**Kick-off: wall-mounted single-lever bath mixer with hand-shower outlet**

Our showroom customers renovate bathrooms where the supply pipes already come through the tiles above the bath. They want one tap that fills the bath and feeds a hand shower, and that looks good from every side. We expect to sell 4,000 a year. Factory cost is to stay under €150 each, with tooling included.

**It must fit**
- Two G1/2 internal wall fittings, flush with the tiles and 25 mm deep, hot on the left. Their centres are 150 mm apart, but can be 10 mm out either way.
- Tile holes up to 40 mm across, which must be hidden.
- Shower hoses with a G3/8 connection and a round nut of 19 mm.

**Room and mass**
- At most 300 mm long with the controls at rest.
- Nothing more than 110 mm above the supply centres.
- The stream leaves at least 180 mm from the tiles; nothing stands out more than 230 mm.
- At most 3.8 kg, so that one person can hold it while fitting.

**Use**
- One lever sets flow and temperature, with at most 20 N at its tip.
- 14 l/min from the spout at 3 bar.
- The shower setting holds down to 0.5 bar of supply. When the water is shut off, the tap goes back to the spout by itself, so that nobody is showered by surprise.
- Bath water must never be sucked back through the hose.

**Loads and surroundings**
- Supply up to 10 bar and 65 °C; a 25 bar test without yielding.
- People lean on taps: 200 N on the spout's mouth, downward or sideways, 200 N sideways on the hose connection, and 100 N on any control, without lasting damage.
- Daily splashing and bathroom cleaners.

Processes and suppliers are open. Please come back with a layout, the sums behind it and an honest list of what falls short.

# The design

## What the wall and the bather ask

The worst load is 200 N on the spout's mouth, about 116 mm in front of the body's axis. The tiles are 81 mm behind that axis, so the wall connection sees a lever of nearly 200 mm. The second hard demand is the diverter: water at 0.5 bar must hold it, yet a spring must return it at zero pressure. These two forces lie close together.

## One bar with a control in each end

| Choice | Taken | Alternative | Why it loses |
|---|---|---|---|
| Body | 45 mm brass bar, drilled | cored casting | lighter, but 4,000 a year must pay for its core tooling, and pores can leak or show under chrome |
| Cartridge | in the bar's left end | upright on top | needs a boss that a bar doesn't have |
| Diverter | pulled valve, held by water pressure | second ceramic valve | stays where it is left |
| Long channels | drilled from both ends | one drilling of 175 mm | 25 diameters deep, and it must dodge the ports |
| Spout | bent tube | casting | another cored tool |

The cost limit settles the first two rows. The bar costs mass, as the check shows.

The length limit settles where the diverter sits. The cold port stops 10.5 mm from the axis, so the 16.5 mm diverter bore passes in front of it with 2.25 mm of wall. Placed beyond that port, the diverter would add nearly 30 mm to the present 271.5 mm and use up the whole limit.

## Bringing two waters to one end

Hot water enters beside the cartridge and needs only a short drilling. Cold water enters at the far end and runs left. Mixed water runs back right to the diverter. Each of these two channels is a pair of drillings that meet midway; a screwed plug closes the open end.

The channels are 7 mm. At 14 l/min the speed is 233 cm³/s ÷ 38.5 mm² = 6.1 m/s, a velocity head of 0.18 bar. At 6 mm it would be 0.34 bar. Seven millimetres is also the core drill for the plugs' M8x1 thread.

The hot inlet lies behind the cartridge, so the cartridge is ordered in the reversed hand, with its hot port toward the wall.

## A diverter that lets go

Mixed water enters between two seats. A rubber disc on a rod shuts one or the other, so only the 4 mm rod needs a sliding seal. At rest the spring holds the disc on the shower seat. Pulling the knob 5 mm puts it on the spout seat, where water pressure holds it.

The spring has 20 coils of 0.7 mm wire, 7.3 mm mean diameter. Its rate is 70,000 × 0.7⁴ ÷ (8 × 7.3³ × 20) = 0.27 N/mm. From 44 mm free it is pressed to 27.7 mm at rest (4.4 N) and 22.7 mm when pulled (5.75 N).

The disc seals on a circle of about 15 mm, or 175 mm². I estimate that 0.33 bar reaches it from a 0.5 bar supply: 0.033 × 175 = 5.8 N. That only just equals the spring, so seal drag supplies the margin.

A check valve in the shower branch stops bath water from being sucked back.

## Hanging it on the wall

Each eccentric union is offset by 7.5 mm, so a pair takes centres from 135 to 165 mm. A 40 mm tile hole, 7.5 mm off centre, reaches 27.5 mm from the rosette's middle; the 60 mm rosette covers it.

The spout is nearer the right inlet, which carries 200 × 104/150 = 139 N. At the union's 18 mm neck, bored 12 mm, that gives 139 × 199 ÷ 460 mm³ = 60 MPa. The inlet nipple's O-ring neck is weaker: 12.6 mm outside and 8.3 mm inside, 139 × 137 ÷ 159 mm³ = 120 MPa. Half-hard brass bar yields at about 220 MPa.

## Lever and spout under a hand

The lever pin reaches 90 mm from the axis. Swung 50° toward the wall, it clears the tiles by 8 mm. Its 7 mm neck sees 100 N × 67 mm ÷ 34 mm³ = 197 MPa, which calls for bright-drawn stainless, yielding at about 400 MPa.

The spout is 20 mm tube with a 3.5 mm wall, bent to a 52 mm radius. It fits over a screwed nipple, whose neck sees about 110 MPa under 200 N. A saddle cut in the spout's root keeps it from turning. A cone-point screw from below draws it on to the body.

## Materials and processes

| Pieces | Material | Process | What it asks of the shape |
|---|---|---|---|
| Body | brass CW617N, chromed | turned, deep-drilled, milled | straight channels, thread reliefs |
| Nipples, plugs | brass CW617N; shower and end nipples chromed | turned; hexagon sockets broached, pin-spanner holes drilled in the end nipple | pilot holes wider than the hexagon's flats |
| Diverter rod, cage | brass CW617N | turned; cage cross-drilled | seat cut with the bore |
| Cartridge nut | brass CW617N | turned, milled | spanner flats |
| Union nuts, saddle sleeves, rosettes, cover ring, outlet sleeve, knob | brass CW617N, chromed | turned, some milled | broken edges |
| Handle cup | brass CW617N, chromed | turned, milled, broached | chip room under the socket |
| Eccentric unions | brass CW617N | hot-forged, machined on both axes | stock on the threads |
| Spout | brass C260, chromed | tube bent, ends machined | ductile alloy, straight ends |
| Lever pin | stainless 303, chromed | turned | lead-in for pressing |
| Valve disc | EPDM | moulded | parting clear of the sealing bands |
| Spring | stainless 304 | coiled | clear of solid |

Bought: the 35 mm ceramic cartridge, stream former, check valve, O-rings, gaskets, set screws, and the disc's nut and washer. All four ports share M14x1 and one O-ring size.

## Order of assembly

1. Fit the channel plugs.
2. Clamp the disc on its rod, add spring and cage, push the unit in, close it with the end nipple and screw on the knob.
3. Seat the cartridge and tighten its nut.
4. Pass each inlet nipple through its union nut and sleeve and screw it in.
5. Fit spout nipple, spout, screw and stream former.
6. Fit the check valve, shower nipple and outlet sleeve.
7. Fit cover ring and handle.
8. On site, set the unions, slide on the rosettes, lay in the gaskets, tighten the nuts and push the rosettes back to the tiles. Then take off the handle and cover ring, set the hot-limit stop and put them back.

## Against the brief

| Target | Verdict |
|---|---|
| Wall fittings, ±10 mm | met: ±15 mm; the unions reach 22 mm into the wall |
| 40 mm tile holes | met |
| G3/8 hose, 19 mm nut | met: the outlet sleeve's bore is 19.25 mm |
| Length 300 mm | met: 271.5 mm at rest |
| Height 110 mm | met: 97.5 mm with the unions turned the worst way |
| Stream 180 mm, reach 230 mm | met: 200 and 209 mm |
| Mass 3.8 kg | **missed**: about 4.2 kg, over half of it the drilled bar; hollowing the knob and handle isn't enough. A cored cast body would save the 0.4 kg, but its tooling may break the €150: will the buyer pay for it or accept 4.2 kg? |
| 14 l/min at 3 bar | **missed by estimate**: 12 to 13.3 l/min; to be tested. 14 l/min takes up to 3 × (14/12)² = 4.1 bar, so a freer cartridge and stream former must save 1.1 bar |
| Lever 20 N | to be tested: the cartridge may resist with 1.8 Nm at most |
| Shower holds at 0.5 bar | **missed at the worst tolerances**: about 1 N to spare as drawn, to be tested; the worst tolerances at full cold need about 0.53 bar and miss by 0.003 × 0.33/0.5 × 175 = 0.35 N. The freer cartridge must bring 0.35 ÷ 175 = 0.002 N/mm², or 0.02 bar, more to the disc |
| Returns by itself | to be tested: the spring's 5.75 N must beat the seal drag and any pressure that the check valve traps, and both are still to be worked out |
| No suck-back | check valve fitted; to be tested |
| 25 bar | body met by sums: 26 MPa in its 2 mm wall round the end nipple's O-ring, against a yield of about 220 MPa; cartridge and seals to be tested |
| 200 N on spout and hose | to be tested: necks at 120 MPa or less before tightening stress, which must be worked out and added before release; the spout screw's clamp is estimated at 1.2 kN against 0.9 kN needed sideways |
| 100 N on controls | pin met by sums: 197 MPa against about 400 MPa; to be tested: the knob when pulled out, and the cartridge's stops, which see 9 Nm |
| 10 bar, 65 °C, cleaners | 10 bar lies within the 25 bar test; heat and plating to be tested |
| €150 | not costed; served by the bar body, bought cartridge and shared port size |
| Looks good from every side | for the buyer to judge: the metal that shows is chromed, but for the stainless set screws, which face down |

Other trade-offs: at 1 bar the knob needs only about 9.5 N, so a knock could move it. The hand shower could then scald, so the cartridge is ordered with an adjustable hot-limit stop, which is set on site to a safe bath temperature. The wall beside the mixed channel's plug thins to about 1.7 mm at the O-ring, where 25 bar puts 2.5 × 8.5 ÷ (2 × 1.7) = 6 MPa on it. The reversed cartridge must be ordered specially.

The freer cartridge and stream former are not in the model that follows yet. Its release waits for them, for every test and sum left open in the table, for tests of the heat limit and of hold and return at the worst tolerances, for the cost sum and for the buyer's answer on mass.

design.py (build123d, millimetres) builds the pieces and their assembly, and ends with product, the parts list, where each made piece names the folder of its shop programs. Its other words: bodies: what moves as one, the first standing still; joins: how the copies of a body hold; joints: a tree, each at 0 in the pose drawn; holds_by: the pair that keeps a setting, or hand, or load; stops: copies that meet at the end of a range; springs: their two ends; order: each copy with the way it comes from, and how far; show: about six seconds of the product at work; stands: false if it is held, hung or bolted down; mounted: what a wall, door or bench holds; yearly: how many are made in a year; spec: the ratings, loads, sizes and flows of such a product. Part 1 of 2:

FILE: design.py
"""Wall-mounted single-lever bath mixer with a self-returning shower diverter: 12 to 13.3 l/min at 3 bar by estimate, G3/8 hose outlet."""
from math import cos, radians, sin, tan

from build123d import *


EDGE, LEAD = 0.3, 0.6  # broken edges; lead-ins of threads and seals
PLAY, CLOSE, TIGHT = 0.1, 0.05, 0.02  # off a shaft: slip fit, guided fit; on it: press fit
POINT, SCREW_POINT = tan(radians(31)), 0.12  # a drill's point over its radius; a set screw's over its diameter
FINE = 1  # pitch of all fine threads but the outlet sleeve's
CORD, SQUEEZED, GLAND = 1.5, 1.2, 2.1  # sealing O-rings: cord, depth and width of the gland
GRIP_CORD, GRIP_SQUEEZED, GRIP_GLAND = 2, 1.6, 2.6  # O-rings that hold the trim

# Body; x = 0 lies between the inlets
BODY_D, BODY_LEFT, BODY_RIGHT = 45, -113, 101
INLET_X, OUTLET_X, WALL_Y = 75, 29, 81
END_THREAD, END_RELIEF_D, END_RELIEF = 40, 40.4, 2.5  # M40x1 in both ends
FLOOR_X, POCKET_D, POCKET_THREAD = -86, 35.3, 11.5  # pocket for the 35 mm cartridge
DOWEL_HOLE, DOWEL_DEPTH = 4.2, 3.2  # for the cartridge's pins
CHAMBER_X = 89  # floor of the right pocket, which feeds the spout
VALVE_D, SHOWER_SEAT_X, SHOWER_BORE, CAGE_BORE, CAGE_X = 16, 55, 10.3, 16.5, 63  # diverter bore
FEED_D, FEED_X, FEED_W, FEED_OFFSET, FEED_ANGLE = 15.5, 55.4, 7, 4.9, -47  # lets mixed water in between the seats
WAY_D, COLD_WAY_AT, SPOUT_WAY_AT = 7, (11.1, 9.4), (-9.3, 10.3)  # long channels for the rated flow; 2 mm of wall round mains pressure
MIXED_MOUTH_AT, MIXED_KNEE_AT = (6.6, -12.7), (15.5, -5.5)  # the mixed channel slants past the cold port and the hose port
HOT_END, KNEE_X, WAY_OVERRUN = (-72, 10.5, 3), 0, 2  # where the drillings end

# The four ports, measured from the body's axis
PORT_THREAD, PORT_SEAL_D, PORT_GAP = 14, 15, 3  # M14x1, over five turns, stronger than a nipple's neck; gap over the floor
INLET_FLOOR, INLET_SEAT, SPOUT_FLOOR, SPOUT_SEAT, HOSE_FLOOR, HOSE_SEAT = 10.5, 21, 8.5, 20.4, 7, 19.3
UNDERCUT_D, UNDERCUT_TO = 12, (1.8, 4)  # joins a port to its long channel
KEY, SPOUT_KEY, KEY_DEPTH, KEY_PILOT = 8, 7, 8, 0.3  # hexagon sockets; their pilot holes are the waterways

# Bought ceramic cartridge, 35 mm, of the reversed hand: its hot port and hot-limit stop lie toward the wall
CARTRIDGE_D, CARTRIDGE_SHOULDER, CARTRIDGE_COLLAR, CARTRIDGE_TOP, CARTRIDGE_H = 35, 24, 26, 35, 57
CARTRIDGE_PORT, CARTRIDGE_PORT_R, POST, PIVOT = 7, 8.75, 8, 30
DOWEL_D, DOWEL_L, DOWEL_X, DOWEL_Y = 4, 3, 11.2, 6.5
SEALS_SUNK = 0.4  # its seals, squeezed between housing and floor
TILT, SWING = 25, 50  # from shut to open; to each side of the middle

# Cartridge nut, from the cartridge's shoulder
CLAMP_SKIRT, CLAMP_SKIRT_D, CLAMP_THREAD, CLAMP_BORE = 7, 35.4, 2.5, 26.4
CLAMP_RING, CLAMP_HEX, CLAMP_TOP, CLAMP_AF = 4.3, 8.5, 12.5, 30

# Cover ring, from the body's end
COVER_L, COVER_BEVEL = 10, 0.6
SCALE_AT, SCALE_ARC, SCALE_LINES, SCALE_PITCH, SCALE_DEPTH = 4.8, 25, 4, 0.4, 0.15  # temperature scale: a bar, hatched in front and open behind
COVER_BORE, COVER_DEPTH, COVER_TOP, COVER_TOP_D, COVER_HOLE = 38, 9.8, 14.4, 25, 24

# Handle, from the cartridge's pivot
CUP_D, CUP_RIM, CUP_FACE = 46, 9, 39
CUP_BORE, CUP_FLOOR = 44.2, 16.5  # room to tilt over the cover ring
HOLLOW_R, HOLLOW_W, HOLLOW_FLOOR, HOLLOW_ARC = 16, 8, 35, 280  # round the hub
SOCKET, SOCKET_PILOT, CHIP_ROOM = 8.1, 8.3, 2  # for the 8 mm square post
GRUB_D, GRUB_L, GRUB_AT, GRUB_DRILL, GRUB_ACCESS = 5, 12, 22.5, 4.2, 5.5  # M5 set screw from below
PIN_D, PIN_AT, PIN_FOOT, PIN_TOP, NECK_D = 12, 28, 30.5, 90, 7
PIN_TIP, PIN_DRILLED, PIN_KNURL = 11, 10.4, 6  # the neck runs on into the cup, knurled at its end

# Wall connection, from the body's axis
SLEEVE_D, SLEEVE_END = 32, 39
JOURNAL_D, FLANGE_D, FLANGE_AT, FLANGE_END = 19, 23.8, 50, 53.5  # inlet nipple
NUT_START = 39.2
NUT_END, NUT_FLATS, NUT_AF, NUT_RELIEF_D, NUT_RELIEF = 70, 11, 30, 26.8, 4.5  # 13 mm for a spanner's jaw before the union's crank
G34, G12, G38 = 26.44, 20.96, 16.66  # ISO 228 pipe threads G3/4, G1/2, G3/8; the G1/2 is sealed in the wall with tape
G_PITCH, G38_PITCH = 1.814, 1.337
GASKET_D, GASKET_BORE, GASKET_T, GASKET_SQUEEZED = 24, 15, 2, 1.6
ROSETTE_D, ROSETTE_L, ROSETTE_HOLE = 60, 26, 32.4
ROSETTE_BORE, ROSETTE_FRONT, ROSETTE_RING = 57, 5.5, 1.5

# Eccentric union, from its gasket face
ECCENTRIC, UNION_BORE, UNION_RELIEF, UNION_NECK = 7.5, 12, 3, 18  # takes wall centres of 135 to 165
CRANK_AF, CRANK_START, CRANK_END, CRANK_WALL, UNION_L = 22, 17, 25, 2, 48  # 20 mm of G1/2 thread

# Spout, from the body's axis
SPOUT_D, SPOUT_RUN, SPOUT_R, SPOUT_BEND, SPOUT_END = 20, 66, 52, 58, 17
SPOUT_WALL, SPIGOT_D, SPIGOT_STEP, SPIGOT_END = 3.5, 14, 38.5, 46
COLLAR_D, COLLAR_END = 17, 21.9  # the nipple's shoulder, which bears a hand's weight on the spout
SPIGOT_SEAL_D, SPIGOT_RING = 13.4, 41.5  # smaller, so that the O-ring clears the screw's hole
LOCK_D, LOCK_PITCH, LOCK_L, LOCK_AT, LOCK_TIP, LOCK_FLAT = 4, 0.7, 5, 34, 5.6, 1  # ISO 4027 M4 cone-point screw from below
VEE_D, VEE_ROOT = 10.4, 1.5  # the cone lies along the outer flank; 1.5 Nm draws the saddle on to the body with 1.2 kN
AERATOR_D, AERATOR_L, AERATOR_CORE, AERATOR_NOTCH = 18.5, 9, 17.1, 2  # bought, M18.5x1
MOUTH_TAPPED, MOUTH_DEPTH = 6.5, 10.3  # the aerator is flush when its seal is squeezed by a fifth

# Hose outlet, from the body's axis
OUTLET_D, OUTLET_SEAM, OUTLET_END, OUTLET_LIP_D, OUTLET_LIP = 22, 42, 74.5, 21, 1
OUTLET_THREAD, OUTLET_PITCH, OUTLET_TAPPED = 20, 0.75, 9  # M20x0.75 for the sleeve, whose bore passes the hose's round 19 mm nut
STUB_RELIEF_D, STUB_RELIEF, STUB_END = 18.8, 2, 49.5  # the nipple's thread for the sleeve
HOSE_RELIEF_D, HOSE_RELIEF, HOSE_END = 14.5, 2.5, 60  # G3/8 with a flat end for the hose's washer
CHECK_D, CHECK_L, CHECK_BORE, CHECK_RING, CHECK_ROOT = 10, 12, 7, 3, 8.4  # bought check valve
CHECK_NOSE_D, CHECK_FLOAT = 12.6, 0.5  # the nipple's nose carries it up to the port's floor, which stops it against backflow

# Channel plug, from its conical seat
PLUG_THREAD, PLUG_L, PLUG_SEAL_D, PLUG_HEAD_D, PLUG_HEAD, PLUG_SUNK = 8, 8.4, 8.5, 9.4, 3, 0.7  # M8x1
PLUG_KEY, PLUG_PILOT, PLUG_KEY_DEPTH, PLUG_TAPPED = 4, 4.1, 3, 10

# End nipple and knob, from the body's right end
NOSE_D, NOSE_L, KNOB_BACK, KNOB_L = 37, 5, 5.5, 10
CAP_FLANGE_D, CAP_FLANGE, CAP_SEAL_D, CAP_L, HUB_L = 42.6, 1, 41, 8.5, 11.4
RECESS_D, RECESS, ROD_GLAND_D, ROD_GLAND = 9, 1, 5.7, 1.4  # the only seal that slides, greased and squeezed by an eighth
WRENCH_D, WRENCH_R, WRENCH_DEPTH = 4, 12.5, 4  # for a pin spanner
BOSS_D, BOSS_L = 12, 11  # the knob's boss slides in the nipple and takes knocks
KNOB_THREAD, KNOB_PITCH, KNOB_TAPPED, KNOB_DRILLED = 3, 0.5, 6.3, 7.5  # M3
KNOB_LOCK_L, KNOB_LOCK_AT = 3, 2.5  # M3 set screw in the boss, reached with the knob pulled out
KNOB_HOLLOW_R, KNOB_HOLLOW_W, KNOB_HOLLOW = 12.5, 10, 7.5  # lightens the knob, which hangs on its guide

# Diverter plunger, from its nose
STROKE, PLUNGER_X, OVERTRAVEL = 5, 48.9, 0.25  # metal meets metal before the disc is crushed on the spout seat
DISC_D, DISC_T, DISC_BEVEL, DISC_R, DISC_SQUEEZE = 15, 5.5, 2, 0.8, 0.6  # one rubber disc shuts either seat; clamped and hot, it bulges and still clears its bore
TAIL_D, TAIL_PITCH, TAIL_L, TAIL_RELIEF_D, TAIL_RELIEF = 4, 0.7, 5, 3, 1  # an M4 nut and washer clamp it on the head
NUT_M4_AF, NUT_M4_H, WASHER_D, WASHER_HOLE, WASHER_T = 7, 3.2, 9, 4.3, 0.8  # ISO 4032 and ISO 7089
HEAD_D, HEAD_T, STEM_D, ROD_D = 12, 1.5, 6, 4
ROD_THREAD_L, ROD_RELIEF_D, ROD_RELIEF = 5.5, 2.3, 1.5

# Diverter cage, from its nose, and spring
SEAT_BORE, SEAT_DEPTH, SEAT_CONE = 13.4, 3, 1.1  # the spout seat, on which the shower's pressure holds the disc
CAGE_D, CAGE_INSIDE, CAGE_RING, CAGE_HEAD, CAGE_FLOOR, CAGE_HOLE = 13.4, 11.5, 4, 7.5, 25, 4.4
WINDOW_D, WINDOWS = 5.5, ((12, 45), (19, 135))  # cross holes: height and angle
SPRING_D, SPRING_WIRE, SPRING_COILS, SPRING_FREE = 8, 0.7, 20, 44

# Sizes that follow
AXIS_Z = OUTLET_END + OUTLET_LIP
PIVOT_X, POST_L = FLOOR_X - PIVOT, CARTRIDGE_H - PIVOT
PORT_ROOT, PLUG_ROOT, CAP_ROOT, CAGE_ROOT, SPIGOT_ROOT = (d - 2 * SQUEEZED for d in (PORT_SEAL_D, PLUG_SEAL_D, CAP_SEAL_D, CAGE_BORE, SPIGOT_SEAL_D))
CLAMP_ROOT, ROSETTE_ROOT = COVER_BORE - 2 * GRIP_SQUEEZED, SLEEVE_D + 2 * GRIP_SQUEEZED
UNION_Y, ROSETTE_Y = FLANGE_END + GASKET_SQUEEZED, WALL_Y - ROSETTE_L
INLET_TIP, SPOUT_TIP, HOSE_TIP = (floor + PORT_GAP for floor in (INLET_FLOOR, SPOUT_FLOOR, HOSE_FLOOR))
CHECK_AT, OUTLET_BORE = HOSE_FLOOR + CHECK_FLOAT, OUTLET_THREAD - OUTLET_PITCH
VEE_AT = LOCK_AT + (LOCK_FLAT - VEE_ROOT) / 2 - (LOCK_TIP - VEE_D / 2)
PLUG_CONE = POINT * (PLUG_HEAD_D - PLUG_SEAL_D + PLAY) / 2
PLUG_GLAND = PLUG_CONE + GLAND
HEAD_START = TAIL_L + DISC_T - DISC_SQUEEZE
STEM_START = HEAD_START + HEAD_T
STEM_END, ROD_END = CAGE_X + CAGE_FLOOR - STROKE - OVERTRAVEL - PLUNGER_X, BODY_RIGHT + KNOB_BACK - PLUNGER_X
CAGE_L, CAGE_STEP_X = BODY_RIGHT - HUB_L + RECESS - CAGE_X, CAGE_X - 3 * PLAY
SPRING_X = PLUNGER_X + STEM_START
SPRING_L = CAGE_X + CAGE_FLOOR - SPRING_X

X, Y, Z = Vector(1, 0, 0), Vector(0, 1, 0), Vector(0, 0, 1)
JET = Vector(0, -cos(radians(SPOUT_BEND)), -sin(radians(SPOUT_BEND)))
MOUTH = Vector(0, -SPOUT_RUN + SPOUT_R * JET.Z, -SPOUT_R * (1 + JET.Y)) + JET * SPOUT_END
POST_WAY = Vector(0, -sin(radians(TILT / 2)), cos(radians(TILT / 2)))  # the post, with the water shut off
GRUB_WAY = POST_WAY.cross(X)

# The cartridge's ports: hot behind, cold in front, mixed below. The lever gives hot toward the wall.
HOT, COLD, MIXED = (Vector(FLOOR_X, CARTRIDGE_PORT_R * cos(radians(a)), CARTRIDGE_PORT_R * sin(radians(a))) for a in (30, 150, 270))
COLD_KNEE, MIXED_KNEE = Vector(KNEE_X, *COLD_WAY_AT), Vector(KNEE_X, *MIXED_KNEE_AT)
PLUGGED = [(Vector(CHAMBER_X, *COLD_WAY_AT), COLD_KNEE), (Vector(CHAMBER_X, *MIXED_MOUTH_AT), MIXED_KNEE)]
PLUG_SEATS = [Plane(mouth, z_dir=mouth - knee).offset(-PLUG_SUNK) for mouth, knee in PLUGGED]
DRILLINGS = [  # diameter, start, end, and what follows the drill
    (WAY_D, HOT, Vector(HOT_END), None), (WAY_D, COLD, COLD_KNEE, None), (WAY_D, MIXED, MIXED_KNEE, None),
    (WAY_D, Vector(CHAMBER_X, *SPOUT_WAY_AT), Vector(OUTLET_X - UNDERCUT_D / 2, *SPOUT_WAY_AT), None),
    *[(DOWEL_HOLE, Vector(FLOOR_X, y, -DOWEL_Y), Vector(FLOOR_X + DOWEL_DEPTH, y, -DOWEL_Y), None) for y in (-DOWEL_X, DOWEL_X)],
    *[hole for (mouth, knee), seat in zip(PLUGGED, PLUG_SEATS) for hole in (
        (PLUG_HEAD_D + 2 * PLAY, mouth, seat.offset(POINT * PLAY).origin, None),
        (PLUG_SEAL_D, mouth, seat.offset(-PLUG_GLAND).origin, "ream"),
        (WAY_D, mouth, knee - seat.z_dir * WAY_OVERRUN, "tap"))],
]
FEED_TO = Vector(FEED_OFFSET, 0).rotate(Axis.Z, FEED_ANGLE)
BODY_AXIS = Plane.YZ
HOT_PORT, COLD_PORT = (Plane((x, 0, 0), -X, Y) for x in (-INLET_X, INLET_X))
SPOUT_PORT, HOSE_PORT = Plane((OUTLET_X, 0, 0), X, -Y), Plane((OUTLET_X, 0, 0), X, -Z)
PORTS = [(HOT_PORT, INLET_FLOOR, INLET_SEAT), (COLD_PORT, INLET_FLOOR, INLET_SEAT),
         (SPOUT_PORT, SPOUT_FLOOR, SPOUT_SEAT), (HOSE_PORT, HOSE_FLOOR, HOSE_SEAT)]
PIN_AXIS = Plane((0, 0, PIN_AT), X, -Y)
GRUB_AXIS = Plane(POST_WAY * GRUB_AT, X, GRUB_WAY)
MOUTH_AXIS = Plane(MOUTH, X, -JET)
KNOB_LOCK_AXIS = Plane((0, 0, -KNOB_LOCK_AT), X, -Y)
WINDOW_AXES = [Plane((0, 0, z), z_dir=X.rotate(Axis.Z, angle)) for z, angle in WINDOWS]
SCALE = [(SCALE_AT + (n - (SCALE_LINES - 1) / 2) * SCALE_PITCH, SCALE_ARC * (1 if 0 < n < SCALE_LINES - 1 else 2)) for n in range(SCALE_LINES)]


def step(d, start, end, on=Plane.XY, mode=Mode.ADD):
    """A round step between two heights over a plane."""
    with Locations(on.offset((start + end) / 2)):
        Cylinder(d / 2, abs(end - start), mode=mode)


def bore(d, start, end, on=Plane.XY):
    step(d, start, end, on, Mode.SUBTRACT)


def drill(d, start, end, on=Plane.XY):
    """A hole that ends in the drill's point."""
    bore(d, start, end, on)
    with Locations(Plane(on.offset(end).origin, z_dir=on.z_dir * (end - start))):
        Cone(d / 2, 0, POINT * d / 2, align=(Align.CENTER, Align.CENTER, Align.MIN), mode=Mode.SUBTRACT)


def prism(shape, start, end, on=Plane.XY, mode=Mode.SUBTRACT):
    extrude(on.offset(start) * shape, end - start, dir=on.z_dir, mode=mode)


def hexagon(across_flats):
    with BuildSketch(mode=Mode.PRIVATE) as sketch:
        RegularPolygon(across_flats / 2, 6, major_radius=False)
    return sketch.sketch


def rims(piece, *places, on=Plane.XY):
    """The round edges at these (diameter, height)."""
    circles = piece.edges().filter_by(GeomType.CIRCLE)
    return [e for e in circles for d, z in places if abs(2 * e.radius - d) < 0.01 and (e.arc_center - on.offset(z).origin).length < 0.01]


def port_end(tip, seat):
    """A nipple's end in the body: thread, and a relief that holds the O-ring."""
    step(PORT_THREAD, tip, seat - GLAND)
    step(PORT_ROOT, seat - GLAND, seat)


def waterway(end, key=KEY):
    """A nipple's bore, with the key's socket at its outer end."""
    bore(key + KEY_PILOT, 0, end)
    prism(hexagon(key), end - KEY_DEPTH, end)


def make_body():
    """Hot and cold drillings lead to the cartridge, and the mixed one to the diverter on the axis.
    From there the shower's water runs left along the axis; the spout's runs right, and back through one more drilling."""
    with BuildPart() as body:
        step(BODY_D, BODY_LEFT, BODY_RIGHT, BODY_AXIS)
        relief = BODY_LEFT + POCKET_THREAD
        bore(POCKET_D, BODY_LEFT, FLOOR_X, BODY_AXIS)  # cartridge pocket
        bore(END_THREAD, BODY_LEFT, relief, BODY_AXIS)
        bore(END_RELIEF_D, relief, relief + END_RELIEF, BODY_AXIS)
        bore(CAP_FLANGE_D + 2 * PLAY, BODY_RIGHT, BODY_RIGHT - CAP_FLANGE, BODY_AXIS)  # right pocket
        bore(CAP_SEAL_D, BODY_RIGHT, BODY_RIGHT - CAP_FLANGE - GLAND, BODY_AXIS)
        bore(END_THREAD, BODY_RIGHT, CHAMBER_X, BODY_AXIS)
        bore(END_RELIEF_D, CHAMBER_X + END_RELIEF, CHAMBER_X, BODY_AXIS)
        bore(CAGE_BORE, CHAMBER_X, CAGE_STEP_X, BODY_AXIS)  # diverter bore; the cone at its end is the shower seat
        drill(VALVE_D, CHAMBER_X, SHOWER_SEAT_X, BODY_AXIS)
        drill(SHOWER_BORE, CHAMBER_X, OUTLET_X, BODY_AXIS)
        chamfer(rims(body, (BODY_D, BODY_LEFT), (BODY_D, BODY_RIGHT), (CAP_SEAL_D, BODY_RIGHT - CAP_FLANGE), (CAGE_BORE, CHAMBER_X), on=BODY_AXIS), EDGE)
        with BuildSketch(BODY_AXIS.offset(FEED_X)):
            SlotCenterPoint(FEED_TO / 2, FEED_TO, FEED_D)
        extrude(amount=FEED_W, mode=Mode.SUBTRACT)
        for port, floor, seat in PORTS:
            bore(PORT_THREAD - FINE, floor, BODY_D, port)
            bore(PORT_THREAD, floor + PORT_GAP / 2, BODY_D, port)
            bore(PORT_SEAL_D, seat - GLAND, BODY_D, port)
        drill(CHECK_BORE, HOSE_FLOOR, 0, HOSE_PORT)  # narrower than the check valve
        bore(COLLAR_D + 2 * PLAY, SPOUT_SEAT, BODY_D, SPOUT_PORT)  # seats for the nipples' shoulders
        bore(OUTLET_D + 2 * PLAY, HOSE_SEAT, BODY_D, HOSE_PORT)
        chamfer(rims(body, (PORT_SEAL_D, SPOUT_SEAT), on=SPOUT_PORT) + rims(body, (PORT_SEAL_D, HOSE_SEAT), on=HOSE_PORT), EDGE)
        with Locations(HOT_PORT.offset(INLET_SEAT - EDGE), COLD_PORT.offset(INLET_SEAT - EDGE)):  # lead-ins for the O-rings
            Cone(PORT_SEAL_D / 2, PORT_SEAL_D / 2 + GLAND, GLAND, align=(Align.CENTER, Align.CENTER, Align.MIN), mode=Mode.SUBTRACT)
        with BuildSketch(COLD_PORT.offset(INLET_FLOOR), SPOUT_PORT.offset(SPOUT_FLOOR)):
            SlotCenterPoint(Vector(UNDERCUT_TO) / 2, UNDERCUT_TO, UNDERCUT_D)
        extrude(amount=PORT_GAP, mode=Mode.SUBTRACT)
        for d, start, end, _ in DRILLINGS:
            drill(d, -1, (end - start).length, Plane(start, z_dir=end - start))
        for seat in PLUG_SEATS:
            bore(PLUG_THREAD, 0, -PLUG_TAPPED, seat)
    return body.part


def make_cartridge_nut():
    spigot = COVER_BORE - 2 * PLAY
    with BuildPart() as nut:
        step(END_THREAD, -CLAMP_SKIRT, CLAMP_THREAD)
        step(spigot, CLAMP_THREAD, CLAMP_RING)
        step(CLAMP_ROOT, CLAMP_RING, CLAMP_RING + GRIP_GLAND)
        step(spigot, CLAMP_RING + GRIP_GLAND, CLAMP_HEX)
        prism(hexagon(CLAMP_AF), CLAMP_HEX, CLAMP_TOP, mode=Mode.ADD)
        bore(CLAMP_SKIRT_D, -CLAMP_SKIRT, 0)
        bore(CLAMP_BORE, 0, CLAMP_TOP)
        chamfer(rims(nut, (END_THREAD, -CLAMP_SKIRT)), LEAD)
    return nut.part

def make_cover_ring():
    with BuildPart() as cover:
        step(BODY_D, 0, COVER_L)
        chamfer(rims(cover, (BODY_D, 0)), EDGE)
        chamfer(rims(cover, (BODY_D, COVER_L)), COVER_BEVEL)
        with Locations((0, 0, COVER_L)):  # the cone over which the handle tilts
            Cone(BODY_D / 2 - COVER_BEVEL, COVER_TOP_D / 2, COVER_TOP - COVER_L, align=(Align.CENTER, Align.CENTER, Align.MIN))
        bore(COVER_BORE, 0, COVER_DEPTH)
        bore(COVER_HOLE, 0, COVER_TOP)
        chamfer(rims(cover, (COVER_BORE, 0)), LEAD)
        for height, arc in SCALE:
            with BuildSketch(Plane.XZ.rotated((0, 0, -90 - SCALE_ARC))):
                with Locations((BODY_D / 2, height)):
                    RegularPolygon(SCALE_DEPTH, 4)
            revolve(axis=Axis.Z, revolution_arc=arc, mode=Mode.SUBTRACT)
    return cover.part


def make_handle_cup():
    post_axis = Plane((0, 0, 0), X, POST_WAY)
    with BuildPart() as cup:
        step(CUP_D, CUP_RIM, CUP_FACE)
        bore(CUP_BORE, CUP_RIM, CUP_FLOOR)
        chamfer(rims(cup, (CUP_D, CUP_RIM), (CUP_BORE, CUP_RIM), (CUP_D, CUP_FACE)), EDGE)
        with BuildSketch(Plane.XY.offset(CUP_FLOOR)):  # a rib stays under the pin
            with BuildLine(mode=Mode.PRIVATE):
                arc = CenterArc((0, 0), HOLLOW_R, 90 - HOLLOW_ARC / 2, HOLLOW_ARC)
            SlotArc(arc, HOLLOW_W)
        extrude(amount=HOLLOW_FLOOR - CUP_FLOOR, dir=Z, mode=Mode.SUBTRACT)
        drill(SOCKET_PILOT, CUP_RIM, POST_L + CHIP_ROOM, post_axis)
        with BuildSketch(post_axis.offset(POST_L)):
            Rectangle(SOCKET, SOCKET)
        extrude(amount=CUP_RIM - POST_L, mode=Mode.SUBTRACT)
        bore(GRUB_D, 0, CUP_D, GRUB_AXIS)
        bore(GRUB_ACCESS, HOLLOW_R + HOLLOW_W / 2, CUP_D, GRUB_AXIS)
        drill(NECK_D, CUP_D, PIN_DRILLED, PIN_AXIS)
    return cup.part


def make_lever_pin():
    with BuildPart() as pin:
        step(NECK_D + TIGHT, PIN_TIP, PIN_FOOT)
        step(PIN_D, PIN_FOOT, PIN_TOP)
        chamfer(rims(pin, (NECK_D + TIGHT, PIN_TIP)), LEAD)
        chamfer(rims(pin, (PIN_D, PIN_FOOT), (PIN_D, PIN_TOP)), EDGE)
    return pin.part


def make_saddle_sleeve():
    with BuildPart() as sleeve:
        step(SLEEVE_D, 0, SLEEVE_END)
        bore(PORT_SEAL_D, 0, SLEEVE_END)
        chamfer(rims(sleeve, (SLEEVE_D, SLEEVE_END)), EDGE)
        bore(BODY_D, -SLEEVE_D, SLEEVE_D, BODY_AXIS)
    return sleeve.part


def make_inlet_nipple():
    with BuildPart() as nipple:
        port_end(INLET_TIP, INLET_SEAT)
        step(PORT_SEAL_D - PLAY, INLET_SEAT, SLEEVE_END)
        step(JOURNAL_D - 2 * PLAY, SLEEVE_END, FLANGE_AT)
        step(FLANGE_D, FLANGE_AT, FLANGE_END)
        waterway(FLANGE_END)
        chamfer(rims(nipple, (PORT_THREAD, INLET_TIP)), LEAD)
        chamfer(rims(nipple, (FLANGE_D, FLANGE_END)), EDGE)
    return nipple.part


def make_union_nut():
    with BuildPart() as nut:
        step(SLEEVE_D, NUT_START, NUT_END)
        bore(JOURNAL_D, NUT_START, FLANGE_AT)
        bore(NUT_RELIEF_D, FLANGE_AT, FLANGE_AT + NUT_RELIEF)
        bore(G34, FLANGE_AT, NUT_END)
        chamfer(rims(nut, (SLEEVE_D, NUT_START), (JOURNAL_D, FLANGE_AT)), EDGE)
        chamfer(rims(nut, (SLEEVE_D, NUT_END)), LEAD)
        with BuildSketch(Plane.XY.offset(NUT_END)):  # spanner flats, under the rosette
            Circle(SLEEVE_D)
            add(hexagon(NUT_AF), mode=Mode.SUBTRACT)
        extrude(amount=-NUT_FLATS, mode=Mode.SUBTRACT)
    return nut.part


def make_rosette():
    with BuildPart() as rosette:
        step(ROSETTE_D, 0, ROSETTE_L)
        bore(ROSETTE_BORE, ROSETTE_FRONT, ROSETTE_L)
        bore(ROSETTE_HOLE, 0, ROSETTE_FRONT)
        bore(ROSETTE_ROOT, ROSETTE_RING, ROSETTE_RING + GRIP_GLAND)
        chamfer(rims(rosette, (ROSETTE_D, 0), (ROSETTE_D, ROSETTE_L), (ROSETTE_HOLE, 0)), EDGE)
    return rosette.part


def make_eccentric_union():
    wall_end = Plane((0, -ECCENTRIC, 0))
    with BuildPart() as union:
        step(G34, 0, CRANK_START - UNION_RELIEF)
        step(CRANK_AF, CRANK_START - UNION_RELIEF, CRANK_START)
        with BuildSketch(Plane.XY.offset(CRANK_START)):  # the crank; its sides take a spanner
            SlotCenterPoint((0, -ECCENTRIC / 2), (0, 0), CRANK_AF)
        extrude(amount=CRANK_END - CRANK_START)
        step(UNION_NECK, CRANK_END, CRANK_END + UNION_RELIEF, wall_end)
        step(G12, CRANK_END + UNION_RELIEF, UNION_L, wall_end)
        chamfer(rims(union, (G34, 0)) + rims(union, (G12, UNION_L), on=wall_end), 2 * LEAD)
        bore(UNION_BORE, 0, CRANK_END - CRANK_WALL)
        bore(UNION_BORE, CRANK_START + CRANK_WALL, UNION_L, wall_end)
    return union.part


def make_spout_nipple():
    tip = SPIGOT_SEAL_D - PLAY
    with BuildPart() as nipple:
        port_end(SPOUT_TIP, SPOUT_SEAT)
        step(COLLAR_D, SPOUT_SEAT, COLLAR_END)
        step(SPIGOT_D - CLOSE, COLLAR_END, SPIGOT_STEP)
        step(tip, SPIGOT_STEP, SPIGOT_RING)
        step(SPIGOT_ROOT, SPIGOT_RING, SPIGOT_RING + GLAND)
        step(tip, SPIGOT_RING + GLAND, SPIGOT_END)
        with BuildSketch(Plane.XZ):  # vee groove for the set screw
            with Locations((SPIGOT_D / 2, VEE_AT)):
                Trapezoid(VEE_ROOT + SPIGOT_D - VEE_D, (SPIGOT_D - VEE_D) / 2, 45, rotation=90, align=(Align.CENTER, Align.MIN))
        revolve(axis=Axis.Z, mode=Mode.SUBTRACT)
        waterway(SPIGOT_END, SPOUT_KEY)
        chamfer(rims(nipple, (PORT_THREAD, SPOUT_TIP), (tip, SPIGOT_END)), LEAD)
    return nipple.part


def make_spout():
    with BuildPart() as spout:
        with BuildLine(Plane.YZ):
            run = Line((0, 0), (-SPOUT_RUN, 0))
            bend = JernArc(run @ 1, run % 1, SPOUT_R, SPOUT_BEND)
            Line(bend @ 1, bend @ 1 + (bend % 1) * SPOUT_END)
        with BuildSketch(Plane.XZ):
            Circle(SPOUT_D / 2)
            Circle(SPOUT_D / 2 - SPOUT_WALL, mode=Mode.SUBTRACT)
        sweep()
        chamfer(rims(spout, (SPOUT_D, 0), on=MOUTH_AXIS), EDGE)
        bore(COLLAR_D + 2 * PLAY, 0, COLLAR_END + 2 * PLAY, Plane.XZ)
        drill(SPIGOT_D, 0, SPIGOT_STEP + 1, Plane.XZ)
        bore(SPIGOT_SEAL_D, 0, SPIGOT_END + 1, Plane.XZ)
        bore(BODY_D, -SPOUT_D, SPOUT_D, BODY_AXIS)  # the saddle keeps it from turning
        bore(LOCK_D, 0, -SPOUT_D, Plane((0, -LOCK_AT, 0)))
        bore(AERATOR_D, 0, MOUTH_TAPPED, MOUTH_AXIS)
        bore(AERATOR_D - FINE, 0, MOUTH_DEPTH, MOUTH_AXIS)
    return spout.part


def make_shower_nipple():
    with BuildPart() as nipple:
        step(CHECK_NOSE_D, CHECK_AT, HOSE_TIP)
        port_end(HOSE_TIP, HOSE_SEAT)
        step(OUTLET_D, HOSE_SEAT, OUTLET_SEAM)
        step(STUB_RELIEF_D, OUTLET_SEAM, OUTLET_SEAM + STUB_RELIEF)
        step(OUTLET_THREAD, OUTLET_SEAM + STUB_RELIEF, STUB_END)
        step(HOSE_RELIEF_D, STUB_END, STUB_END + HOSE_RELIEF)
        step(G38, STUB_END + HOSE_RELIEF, HOSE_END)
        waterway(HOSE_END)
        bore(CHECK_D, CHECK_AT, CHECK_AT + CHECK_L)
        chamfer(rims(nipple, (PORT_THREAD, HOSE_TIP), (G38, HOSE_END)), LEAD)
        chamfer(rims(nipple, (OUTLET_D, OUTLET_SEAM), (OUTLET_THREAD, STUB_END), (CHECK_D, CHECK_AT)), EDGE)
    return nipple.part


def make_outlet_sleeve():
    """A dry cover for the hose's nut. It is slipped on to the hose, the nut is tightened on the G3/8, and it is screwed up over the nut."""
    with BuildPart() as sleeve:
        step(OUTLET_D, OUTLET_SEAM, OUTLET_END)
        step(OUTLET_LIP_D, OUTLET_END, AXIS_Z)
        bore(OUTLET_BORE, OUTLET_SEAM, AXIS_Z)
        bore(OUTLET_THREAD, OUTLET_SEAM, OUTLET_SEAM + OUTLET_TAPPED)
        chamfer(rims(sleeve, (OUTLET_D, OUTLET_SEAM), (OUTLET_D, OUTLET_END), (OUTLET_LIP_D, AXIS_Z), (OUTLET_BORE, AXIS_Z)), EDGE)
    return sleeve.part


def make_channel_plug():
    with BuildPart() as plug:
        step(PLUG_HEAD_D, 0, PLUG_HEAD)
        Cone((PLUG_SEAL_D - PLAY) / 2, PLUG_HEAD_D / 2, PLUG_CONE, align=(Align.CENTER, Align.CENTER, Align.MAX))
        step(PLUG_ROOT, -PLUG_GLAND, 0)
        step(PLUG_THREAD, -PLUG_L, -PLUG_GLAND)
        chamfer(rims(plug, (PLUG_THREAD, -PLUG_L)), LEAD)
        chamfer(rims(plug, (PLUG_HEAD_D, PLUG_HEAD)), EDGE)
        drill(PLUG_PILOT, PLUG_HEAD, PLUG_HEAD - PLUG_KEY_DEPTH - 1)
        prism(hexagon(PLUG_KEY), PLUG_HEAD - PLUG_KEY_DEPTH, PLUG_HEAD)
    return plug.part


def make_plunger():
    """The spring holds its disc on the shower seat. Pulled, it shuts the cage, and the shower's pressure keeps it there."""
    with BuildPart() as plunger:
        step(TAIL_D, 0, TAIL_L - TAIL_RELIEF)
        step(TAIL_RELIEF_D, TAIL_L - TAIL_RELIEF, TAIL_L)
        step(STEM_D, TAIL_L, HEAD_START)  # the washer stops on its shoulder
        step(HEAD_D, HEAD_START, STEM_START)  # backs the disc, and seats the spring
        step(STEM_D, STEM_START, STEM_END)  # guides the spring
        step(ROD_D - CLOSE, STEM_END, ROD_END)
        step(ROD_RELIEF_D, ROD_END, ROD_END + ROD_RELIEF)
        step(KNOB_THREAD, ROD_END + ROD_RELIEF, ROD_END + ROD_THREAD_L)
        chamfer(rims(plunger, (TAIL_D, 0), (HEAD_D, STEM_START), (ROD_D - CLOSE, ROD_END), (KNOB_THREAD, ROD_END + ROD_THREAD_L)), EDGE)
    return plunger.part


def make_valve_disc():
    with BuildPart() as disc:
        step(DISC_D, 0, DISC_T)
        chamfer(rims(disc, (DISC_D, 0)), DISC_BEVEL)
        fillet(rims(disc, (DISC_D - 2 * DISC_BEVEL, 0), (DISC_D, DISC_T)), DISC_R)  # the two sealing bands
        bore(STEM_D, 0, DISC_T)
    return disc.part


def make_diverter_cage():
    shoulder = CAGE_L - RECESS - 2 * PLAY
    with BuildPart() as cage:
        step(CAGE_BORE - PLAY, 0, CAGE_RING)
        step(CAGE_ROOT, CAGE_RING, CAGE_RING + GLAND)
        step(CAGE_BORE - PLAY, CAGE_RING + GLAND, CAGE_HEAD)
        step(CAGE_D, CAGE_HEAD, shoulder)
        step(RECESS_D - PLAY, shoulder, CAGE_L)  # closes the rod's gland
        bore(SEAT_BORE, 0, SEAT_DEPTH)
        bore(CAGE_INSIDE, 0, CAGE_FLOOR)
        bore(CAGE_HOLE, 0, CAGE_L)
        chamfer(rims(cage, (SEAT_BORE, 0)), SEAT_CONE)  # the spout seat
        chamfer(rims(cage, (RECESS_D - PLAY, CAGE_L)), EDGE)
        for window in WINDOW_AXES:
            bore(WINDOW_D, -CAGE_D, CAGE_D, window)
    return cage.part


def make_diverter_spring():
    with BuildPart() as spring:
        step(SPRING_D, 0, SPRING_L)
        bore(SPRING_D - 2 * SPRING_WIRE, 0, SPRING_L)
    return spring.part


def make_end_nipple():
    recess = RECESS - HUB_L
    with BuildPart() as nipple:
        step(NOSE_D, 0, NOSE_L)
        step(CAP_FLANGE_D, -CAP_FLANGE, 0)
        step(CAP_ROOT, -CAP_FLANGE - GLAND, -CAP_FLANGE)
        step(END_THREAD, -CAP_L, -CAP_FLANGE - GLAND)
        step(CAGE_D, -HUB_L, -CAP_L)
        bore(ROD_D, -HUB_L, NOSE_L)
        bore(RECESS_D, -HUB_L, recess)
        bore(ROD_GLAND_D, recess, recess + ROD_GLAND)
        bore(BOSS_D, NOSE_L - BOSS_L, NOSE_L)
        chamfer(rims(nipple, (END_THREAD, -CAP_L)), LEAD)
        chamfer(rims(nipple, (NOSE_D, NOSE_L), (BOSS_D, NOSE_L)), EDGE)
        for y in (-WRENCH_R, WRENCH_R):
            drill(WRENCH_D, NOSE_L, NOSE_L - WRENCH_DEPTH, Plane((0, y, 0)))
    return nipple.part


def make_diverter_knob():
    with BuildPart() as knob:
        step(BODY_D, 0, KNOB_L)
        step(BOSS_D - PLAY, -BOSS_L, 0)
        chamfer(rims(knob, (BODY_D, 0), (BODY_D, KNOB_L), (BOSS_D - PLAY, -BOSS_L)), EDGE)
        bore(ROD_D, -BOSS_L, 0)
        bore(KNOB_THREAD, 0, KNOB_TAPPED)
        drill(KNOB_THREAD - KNOB_PITCH, 0, KNOB_DRILLED)
        bore(KNOB_THREAD, 0, BOSS_D, KNOB_LOCK_AXIS)
        with BuildSketch():
            Circle(KNOB_HOLLOW_R + KNOB_HOLLOW_W / 2)
            Circle(KNOB_HOLLOW_R - KNOB_HOLLOW_W / 2, mode=Mode.SUBTRACT)
        extrude(amount=KNOB_HOLLOW, mode=Mode.SUBTRACT)
    return knob.part


# Bought parts


def make_cartridge_body():  # its discs, waterways and stops are left out
    with BuildPart() as body:
        step(CARTRIDGE_D, 0, CARTRIDGE_SHOULDER)
        step(CARTRIDGE_COLLAR, 0, CARTRIDGE_TOP)
        chamfer(body.edges().group_by(Axis.Z)[-1], LEAD)
        bore(CARTRIDGE_COLLAR - 3.6, CARTRIDGE_TOP - 9, CARTRIDGE_TOP)  # the carrier's seat
        with PolarLocations(CARTRIDGE_PORT_R, 3, start_angle=90):
            Cylinder(CARTRIDGE_PORT / 2, 8, mode=Mode.SUBTRACT)
            Cylinder(CARTRIDGE_PORT / 2 + 1.5, 4, mode=Mode.SUBTRACT)
        for x in (-DOWEL_X, DOWEL_X):
            step(DOWEL_D, -DOWEL_L, 0, Plane((x, DOWEL_Y, 0)))
    return body.part


def make_cartridge_seals():
    with BuildPart() as seals:
        with BuildSketch(Plane.XY.offset(-0.8)):  # they stand out, to be pressed on the pocket's floor
            with PolarLocations(CARTRIDGE_PORT_R, 3, start_angle=90):
                Circle(CARTRIDGE_PORT / 2 + 1.42)
                Circle(CARTRIDGE_PORT / 2, mode=Mode.SUBTRACT)
        extrude(amount=2.75)
    return seals.part


def make_cartridge_carrier():
    with BuildPart() as carrier:
        step(CARTRIDGE_COLLAR - 3.8, CARTRIDGE_TOP - 8.9, CARTRIDGE_TOP - 0.3)
        with Locations((0, 0, CARTRIDGE_TOP)):  # the slot in which the post tilts
            Box(POST + 0.2, POST + 3, 20, mode=Mode.SUBTRACT)
        bore(3.1, -10, 10, Plane((0, 0, PIVOT), z_dir=X))
    return carrier.part


def make_cartridge_post():
    with BuildPart() as post:
        with Locations((0, 0, PIVOT - 2.5)):
            Box(POST, POST, POST_L + 2.5, align=(Align.CENTER, Align.CENTER, Align.MIN))
        chamfer(post.edges().group_by(Axis.Z)[-1], 0.7)
        step(3, -9.8, 9.8, Plane((0, 0, PIVOT), z_dir=X))  # the pin on which it tilts
    return post.part

def make_aerator_body():
    with BuildPart() as body:
        step(AERATOR_D, 0, 5)
        chamfer(body.edges().filter_by(GeomType.CIRCLE), 0.4)
        step(AERATOR_CORE, 0, AERATOR_L)
        bore(AERATOR_CORE - 4, 3, AERATOR_L)
        with BuildSketch():  # the honeycomb that straightens the stream
            with Locations(*[p for p in HexLocations(1.15, 15, 15).local_locations if p.position.length < AERATOR_D / 2 - 3.6]):
                RegularPolygon(0.85, 6, major_radius=False)
        extrude(amount=3, mode=Mode.SUBTRACT)
        with PolarLocations(AERATOR_D / 2 - 0.8, 8):  # the notches that its key takes
            Box(2.4, AERATOR_NOTCH, 3, mode=Mode.SUBTRACT)
    return body.part


def make_aerator_seal():
    with BuildPart() as seal:
        step(AERATOR_CORE, AERATOR_L, AERATOR_L + 1.6)
        bore(AERATOR_CORE - 3.6, AERATOR_L, AERATOR_L + 1.6)
    return seal.part


def make_check_valve():  # drawn open, without its poppet and spring
    with BuildPart() as valve:
        step(CHECK_D - PLAY, 0, CHECK_RING - 0.7)
        step(CHECK_ROOT, 0, CHECK_L)
        step(CHECK_D - PLAY, CHECK_RING + 0.7, CHECK_L)
        bore(CHECK_BORE, 0, CHECK_L)
        chamfer(rims(valve, (CHECK_D - PLAY, CHECK_L)), EDGE)
        step(3, 3, CHECK_L)  # the poppet's guide, on its web
        with Locations((0, 0, CHECK_L - 1.5)):
            Box(CHECK_BORE + 1, 0.8, 3)
    return valve.part


def make_gasket():
    with BuildPart() as gasket:
        step(GASKET_D, -GASKET_T / 2, GASKET_T / 2)
        bore(GASKET_BORE, -GASKET_T / 2, GASKET_T / 2)
    return gasket.part


def make_disc_washer():
    with BuildPart() as washer:
        step(WASHER_D, 0, WASHER_T)
        bore(WASHER_HOLE, 0, WASHER_T)
    return washer.part


def make_disc_nut():
    with BuildPart() as nut:
        prism(hexagon(NUT_M4_AF), 0, NUT_M4_H, mode=Mode.ADD)
        bore(TAIL_D, 0, NUT_M4_H)
    return nut.part


def make_o_ring(inside, cord):
    with BuildPart() as ring:
        Torus((inside + cord) / 2, cord / 2)
    return ring.part


def make_set_screw(d, length, flat=None):
    with BuildPart() as screw:
        step(d, -length, 0)
        chamfer(rims(screw, (d, -length)), (d - flat) / 2 if flat else SCREW_POINT * d)
        prism(hexagon(d / 2), -0.45 * d, 0)
    return screw.part


O_RINGS = {  # bore and cord
    "Port O-ring": (12.5, CORD), "Cage O-ring": (14, CORD), "Spout O-ring": (10.5, CORD), "Plug O-ring": (6, CORD),
    "End O-ring": (38.5, CORD), "Rod O-ring": (ROD_D, 1), "Cover O-ring": (34.5, GRIP_CORD), "Rosette O-ring": (31.5, GRIP_CORD),
}

if __name__ == "__main__":
    MIXER = Pos(0, 0, AXIS_Z)
    CARTRIDGE = MIXER * Plane((FLOOR_X, 0, 0), Y, -X).location
    CLAMP, HANDLE = CARTRIDGE * Pos(0, 0, CARTRIDGE_SHOULDER), CARTRIDGE * Pos(0, 0, PIVOT)
    INLETS = [MIXER * port.location for port in (HOT_PORT, COLD_PORT)]
    FRONT, BELOW = MIXER * SPOUT_PORT.location, MIXER * HOSE_PORT.location
    SPOUT, PLUGS = MIXER * Pos(OUTLET_X, 0, 0), [MIXER * seat.location for seat in PLUG_SEATS]
    PLUNGER, CAGE, SPRING, END = (MIXER * BODY_AXIS.offset(x).location for x in (PLUNGER_X, CAGE_X, SPRING_X, BODY_RIGHT))
    KNOB = END * Pos(0, 0, KNOB_BACK)
    ring = {name: make_o_ring(*size) for name, size in O_RINGS.items()}

    assembly = Compound(children=[
        MIXER * make_body(),  # Body-1
        CARTRIDGE * make_cartridge_body(),  # Cartridge body-1
        CARTRIDGE * Pos(0, 0, SEALS_SUNK) * make_cartridge_seals(),  # Cartridge seals-1
        CARTRIDGE * make_cartridge_carrier(),  # Cartridge carrier-1
        HANDLE * Rot(TILT / 2, 0, 0) * Pos(0, 0, -PIVOT) * make_cartridge_post(),  # Cartridge post-1
        CLAMP * make_cartridge_nut(),  # Cartridge nut-1
        CLAMP * Pos(0, 0, CLAMP_RING + GRIP_GLAND / 2) * ring["Cover O-ring"],  # Cover O-ring-1
        CARTRIDGE * Pos(0, 0, FLOOR_X - BODY_LEFT) * make_cover_ring(),  # Cover ring-1
        HANDLE * make_handle_cup(),  # Handle cup-1
        HANDLE * PIN_AXIS.location * make_lever_pin(),  # Lever pin-1
        HANDLE * GRUB_AXIS.offset(POST / 2 + GRUB_L).location * make_set_screw(GRUB_D, GRUB_L),  # Handle screw-1
        *[at * make_saddle_sleeve() for at in INLETS],  # Saddle sleeve
        *[at * make_inlet_nipple() for at in INLETS],  # Inlet nipple
        *[MIXER * port.offset(seat - GLAND / 2).location * ring["Port O-ring"] for port, _, seat in PORTS],  # Port O-ring
        *[at * make_union_nut() for at in INLETS],  # Union nut
        *[at * Pos(0, 0, UNION_Y - GASKET_SQUEEZED / 2) * make_gasket() for at in INLETS],  # Union gasket
        *[at * Pos(0, 0, UNION_Y) * make_eccentric_union() for at in INLETS],  # Eccentric union
        *[at * Pos(0, 0, ROSETTE_Y) * make_rosette() for at in INLETS],  # Rosette
        *[at * Pos(0, 0, ROSETTE_Y + ROSETTE_RING + GRIP_GLAND / 2) * ring["Rosette O-ring"] for at in INLETS],  # Rosette O-ring
        FRONT * make_spout_nipple(),  # Spout nipple-1
        FRONT * Pos(0, 0, SPIGOT_RING + GLAND / 2) * ring["Spout O-ring"],  # Spout O-ring-1
        SPOUT * make_spout(),  # Spout-1
        SPOUT * Pos(0, -LOCK_AT, -LOCK_TIP - LOCK_L) * Rot(180, 0, 0) * make_set_screw(LOCK_D, LOCK_L, LOCK_FLAT),  # Spout screw-1
        SPOUT * MOUTH_AXIS.location * make_aerator_body(),  # Aerator-1
        SPOUT * MOUTH_AXIS.location * make_aerator_seal(),  # Aerator seal-1
        BELOW * make_shower_nipple(),  # Shower nipple-1
        BELOW * Pos(0, 0, CHECK_AT) * make_check_valve(),  # Check valve-1
        BELOW * Pos(0, 0, CHECK_AT + CHECK_RING) * make_o_ring(CHECK_ROOT - 0.2, 1),  # Check valve ring-1
        BELOW * make_outlet_sleeve(),  # Outlet sleeve-1
        *[at * make_channel_plug() for at in PLUGS],  # Channel plug
        *[at * Pos(0, 0, GLAND / 2 - PLUG_GLAND) * ring["Plug O-ring"] for at in PLUGS],  # Plug O-ring
        PLUNGER * make_plunger(),  # Plunger-1
        PLUNGER * Pos(0, 0, HEAD_START - DISC_T) * make_valve_disc(),  # Valve disc-1
        PLUNGER * Pos(0, 0, TAIL_L - WASHER_T) * make_disc_washer(),  # Disc washer-1
        PLUNGER * Pos(0, 0, TAIL_L - WASHER_T - NUT_M4_H) * make_disc_nut(),  # Disc nut-1
        CAGE * make_diverter_cage(),  # Diverter cage-1
        CAGE * Pos(0, 0, CAGE_RING + GLAND / 2) * ring["Cage O-ring"],  # Cage O-ring-1
        SPRING * make_diverter_spring(),  # Diverter spring-1
        END * make_end_nipple(),  # End nipple-1
        END * Pos(0, 0, -CAP_FLANGE - GLAND / 2) * ring["End O-ring"],  # End O-ring-1
        END * Pos(0, 0, RECESS - HUB_L + ROD_GLAND / 2) * ring["Rod O-ring"],  # Rod O-ring-1
        KNOB * make_diverter_knob(),  # Diverter knob-1
        KNOB * KNOB_LOCK_AXIS.offset((ROD_D - CLOSE) / 2 + KNOB_LOCK_L).location * make_set_screw(KNOB_THREAD, KNOB_LOCK_L),  # Knob screw-1
    ])


def thread(male, d, pitch, start, end, on=Plane.XY):
    return {"male": male, "d": d, "pitch": pitch, "from": on.offset(start).origin, "to": on.offset(end).origin}


def made(name, finish, *threads, material="brass CW617N"):
    return {name: {"folder": name.lower().replace(" ", "_"), "material": material, "finish": finish, "threads": threads}}


def put(way, travel, *copies):
    return {"put": copies, "from": way, "travel": travel}


def group(name, first, *steps):
    return {"group": name, "steps": [{"put": [first]}, *steps]}


CARTRIDGE_NAME = "mixer ceramic cartridge 35 mm, post 8 square, reversed hand (hot port on the right), with adjustable hot-limit stop"
AERATOR_NAME = "hidden tap aerator M18.5x1, without flow regulator, with seal"
CHECK_NAME = "push-in check valve 10 mm, EN 13959, with its O-ring"
HOT_IN, COLD_IN = ([x, UNION_Y + UNION_L - 2, AXIS_Z - ECCENTRIC] for x in (-INLET_X, INLET_X))
SPOUT_OUT, HOSE_OUT = Vector(OUTLET_X, 0, AXIS_Z) + MOUTH - JET * 6, [OUTLET_X, 0, AXIS_Z - HOSE_END + 2]

product = {
    "name": "Wall-mounted single-lever bath mixer",
    "yearly": 4000,
    "pieces": {
        **made("Body", "chrome",
               thread(False, END_THREAD, FINE, BODY_LEFT, BODY_LEFT + POCKET_THREAD, BODY_AXIS),
               thread(False, END_THREAD, FINE, BODY_RIGHT - CAP_FLANGE - GLAND, CHAMBER_X + END_RELIEF, BODY_AXIS),
               *[thread(False, PLUG_THREAD, FINE, -PLUG_GLAND, -PLUG_TAPPED, seat) for seat in PLUG_SEATS],
               *[thread(False, PORT_THREAD, FINE, seat - GLAND, floor + PORT_GAP / 2, port) for port, floor, seat in PORTS]),
        **made("Cartridge nut", "brass", thread(True, END_THREAD, FINE, -CLAMP_SKIRT, CLAMP_THREAD)),
        **made("Cover ring", "chrome"),
        **made("Handle cup", "chrome"),
        **made("Lever pin", "chrome", material="stainless steel 303"),  # bright-drawn: 100 N at the tip put 200 MPa on the neck
        **made("Saddle sleeve", "chrome"),
        **made("Inlet nipple", "brass", thread(True, PORT_THREAD, FINE, INLET_TIP, INLET_SEAT - GLAND)),
        **made("Union nut", "chrome", thread(False, G34, G_PITCH, NUT_END, FLANGE_AT + NUT_RELIEF)),
        **made("Eccentric union", "brass", thread(True, G34, G_PITCH, 0, CRANK_START - UNION_RELIEF),
               thread(True, G12, G_PITCH, UNION_L, CRANK_END + UNION_RELIEF, Plane((0, -ECCENTRIC, 0)))),
        **made("Rosette", "chrome"),
        **made("Spout nipple", "brass", thread(True, PORT_THREAD, FINE, SPOUT_TIP, SPOUT_SEAT - GLAND)),
        **made("Spout", "chrome", material="brass C260"),
        **made("Shower nipple", "chrome", thread(True, PORT_THREAD, FINE, HOSE_TIP, HOSE_SEAT - GLAND),
               thread(True, OUTLET_THREAD, OUTLET_PITCH, STUB_END, OUTLET_SEAM + STUB_RELIEF), thread(True, G38, G38_PITCH, HOSE_END, STUB_END + HOSE_RELIEF)),
        **made("Outlet sleeve", "chrome", thread(False, OUTLET_THREAD, OUTLET_PITCH, OUTLET_SEAM, OUTLET_SEAM + OUTLET_TAPPED)),
        **made("Channel plug", "brass", thread(True, PLUG_THREAD, FINE, -PLUG_L, -PLUG_GLAND)),
        **made("Plunger", "brass", thread(True, KNOB_THREAD, KNOB_PITCH, ROD_END + ROD_THREAD_L, ROD_END + ROD_RELIEF),
               thread(True, TAIL_D, TAIL_PITCH, 0, TAIL_L - TAIL_RELIEF)),
        **made("Valve disc", "black rubber", material="rubber EPDM"),
        **made("Diverter cage", "brass"),
        **made("Diverter spring", "stainless steel", material="stainless steel 304"),
        **made("End nipple", "chrome", thread(True, END_THREAD, FINE, -CAP_L, -CAP_FLANGE - GLAND)),
        **made("Diverter knob", "chrome", thread(False, KNOB_THREAD, KNOB_PITCH, 0, KNOB_TAPPED)),
        "Cartridge body": {"bought": CARTRIDGE_NAME, "material": "pom", "finish": "white plastic", "grams": 35},
        "Cartridge seals": {"bought": CARTRIDGE_NAME, "material": "rubber EPDM", "finish": "black rubber", "grams": 0.7},
        "Cartridge carrier": {"bought": CARTRIDGE_NAME, "material": "pom", "finish": "grey plastic", "grams": 4.5},
        "Cartridge post": {"bought": CARTRIDGE_NAME, "material": "brass", "finish": "brass", "grams": 12.1},
        "Aerator": {"bought": AERATOR_NAME, "material": "pom", "finish": "grey plastic", "grams": 2, "threads": [thread(True, AERATOR_D, FINE, 0.5, 5)]},
        "Aerator seal": {"bought": AERATOR_NAME, "material": "rubber EPDM", "finish": "black rubber", "grams": 0.3},
        "Check valve": {"bought": CHECK_NAME, "material": "pom", "finish": "white plastic", "grams": 1},
        "Check valve ring": {"bought": CHECK_NAME, "material": "rubber EPDM", "finish": "black rubber", "grams": 0.1},
        "Union gasket": {"bought": "flat gasket 24 x 15 x 2 for G3/4, EPDM", "material": "rubber EPDM", "finish": "black rubber", "grams": 0.7},
        "Handle screw": {"bought": f"ISO4026 M{GRUB_D}x{GRUB_L}", "material": "stainless steel 304", "finish": "stainless steel"},
        "Spout screw": {"bought": f"cone-point set screw ISO 4027 M{LOCK_D}x{LOCK_L}", "material": "stainless steel 304", "finish": "stainless steel",
                        "grams": 0.3, "threads": [thread(True, LOCK_D, LOCK_PITCH, 0, (LOCK_D - LOCK_FLAT) / 2 - LOCK_L)]},
        "Knob screw": {"bought": f"ISO4026 M{KNOB_THREAD}x{KNOB_LOCK_L}", "material": "stainless steel 304", "finish": "stainless steel"},
        **{name: {"bought": f"{standard} M{TAIL_D}", "material": "stainless steel 304", "finish": "stainless steel"}
           for name, standard in (("Disc washer", "ISO7089"), ("Disc nut", "ISO4032"))},
        **{name: {"bought": f"ORING {inside}x{cord}", "material": "rubber EPDM", "finish": "black rubber"} for name, (inside, cord) in O_RINGS.items()},
    },
    "bodies": {
        "frame": ["Body-1"],
        "carrier": ["Cartridge carrier-1"],
        "handle": ["Cartridge post-1", "Handle cup-1", "Lever pin-1", "Handle screw-1"],
        "diverter": ["Plunger-1", "Valve disc-1", "Disc washer-1", "Disc nut-1", "Diverter knob-1", "Knob screw-1"],
    },
    "joins": [  # the four nipples in the ports, the disc's nut and the three set screws also take thread locker
        ["Lever pin-1", "Handle cup-1", "press"],
        # The rest are pushed on by hand, and only the friction of a squeezed O-ring holds them
        ["Cover O-ring-1", "Cover ring-1", "press"],
        ["Rosette O-ring-1", "Union nut-1", "press"],
        ["Rosette O-ring-2", "Union nut-2", "press"],
    ],
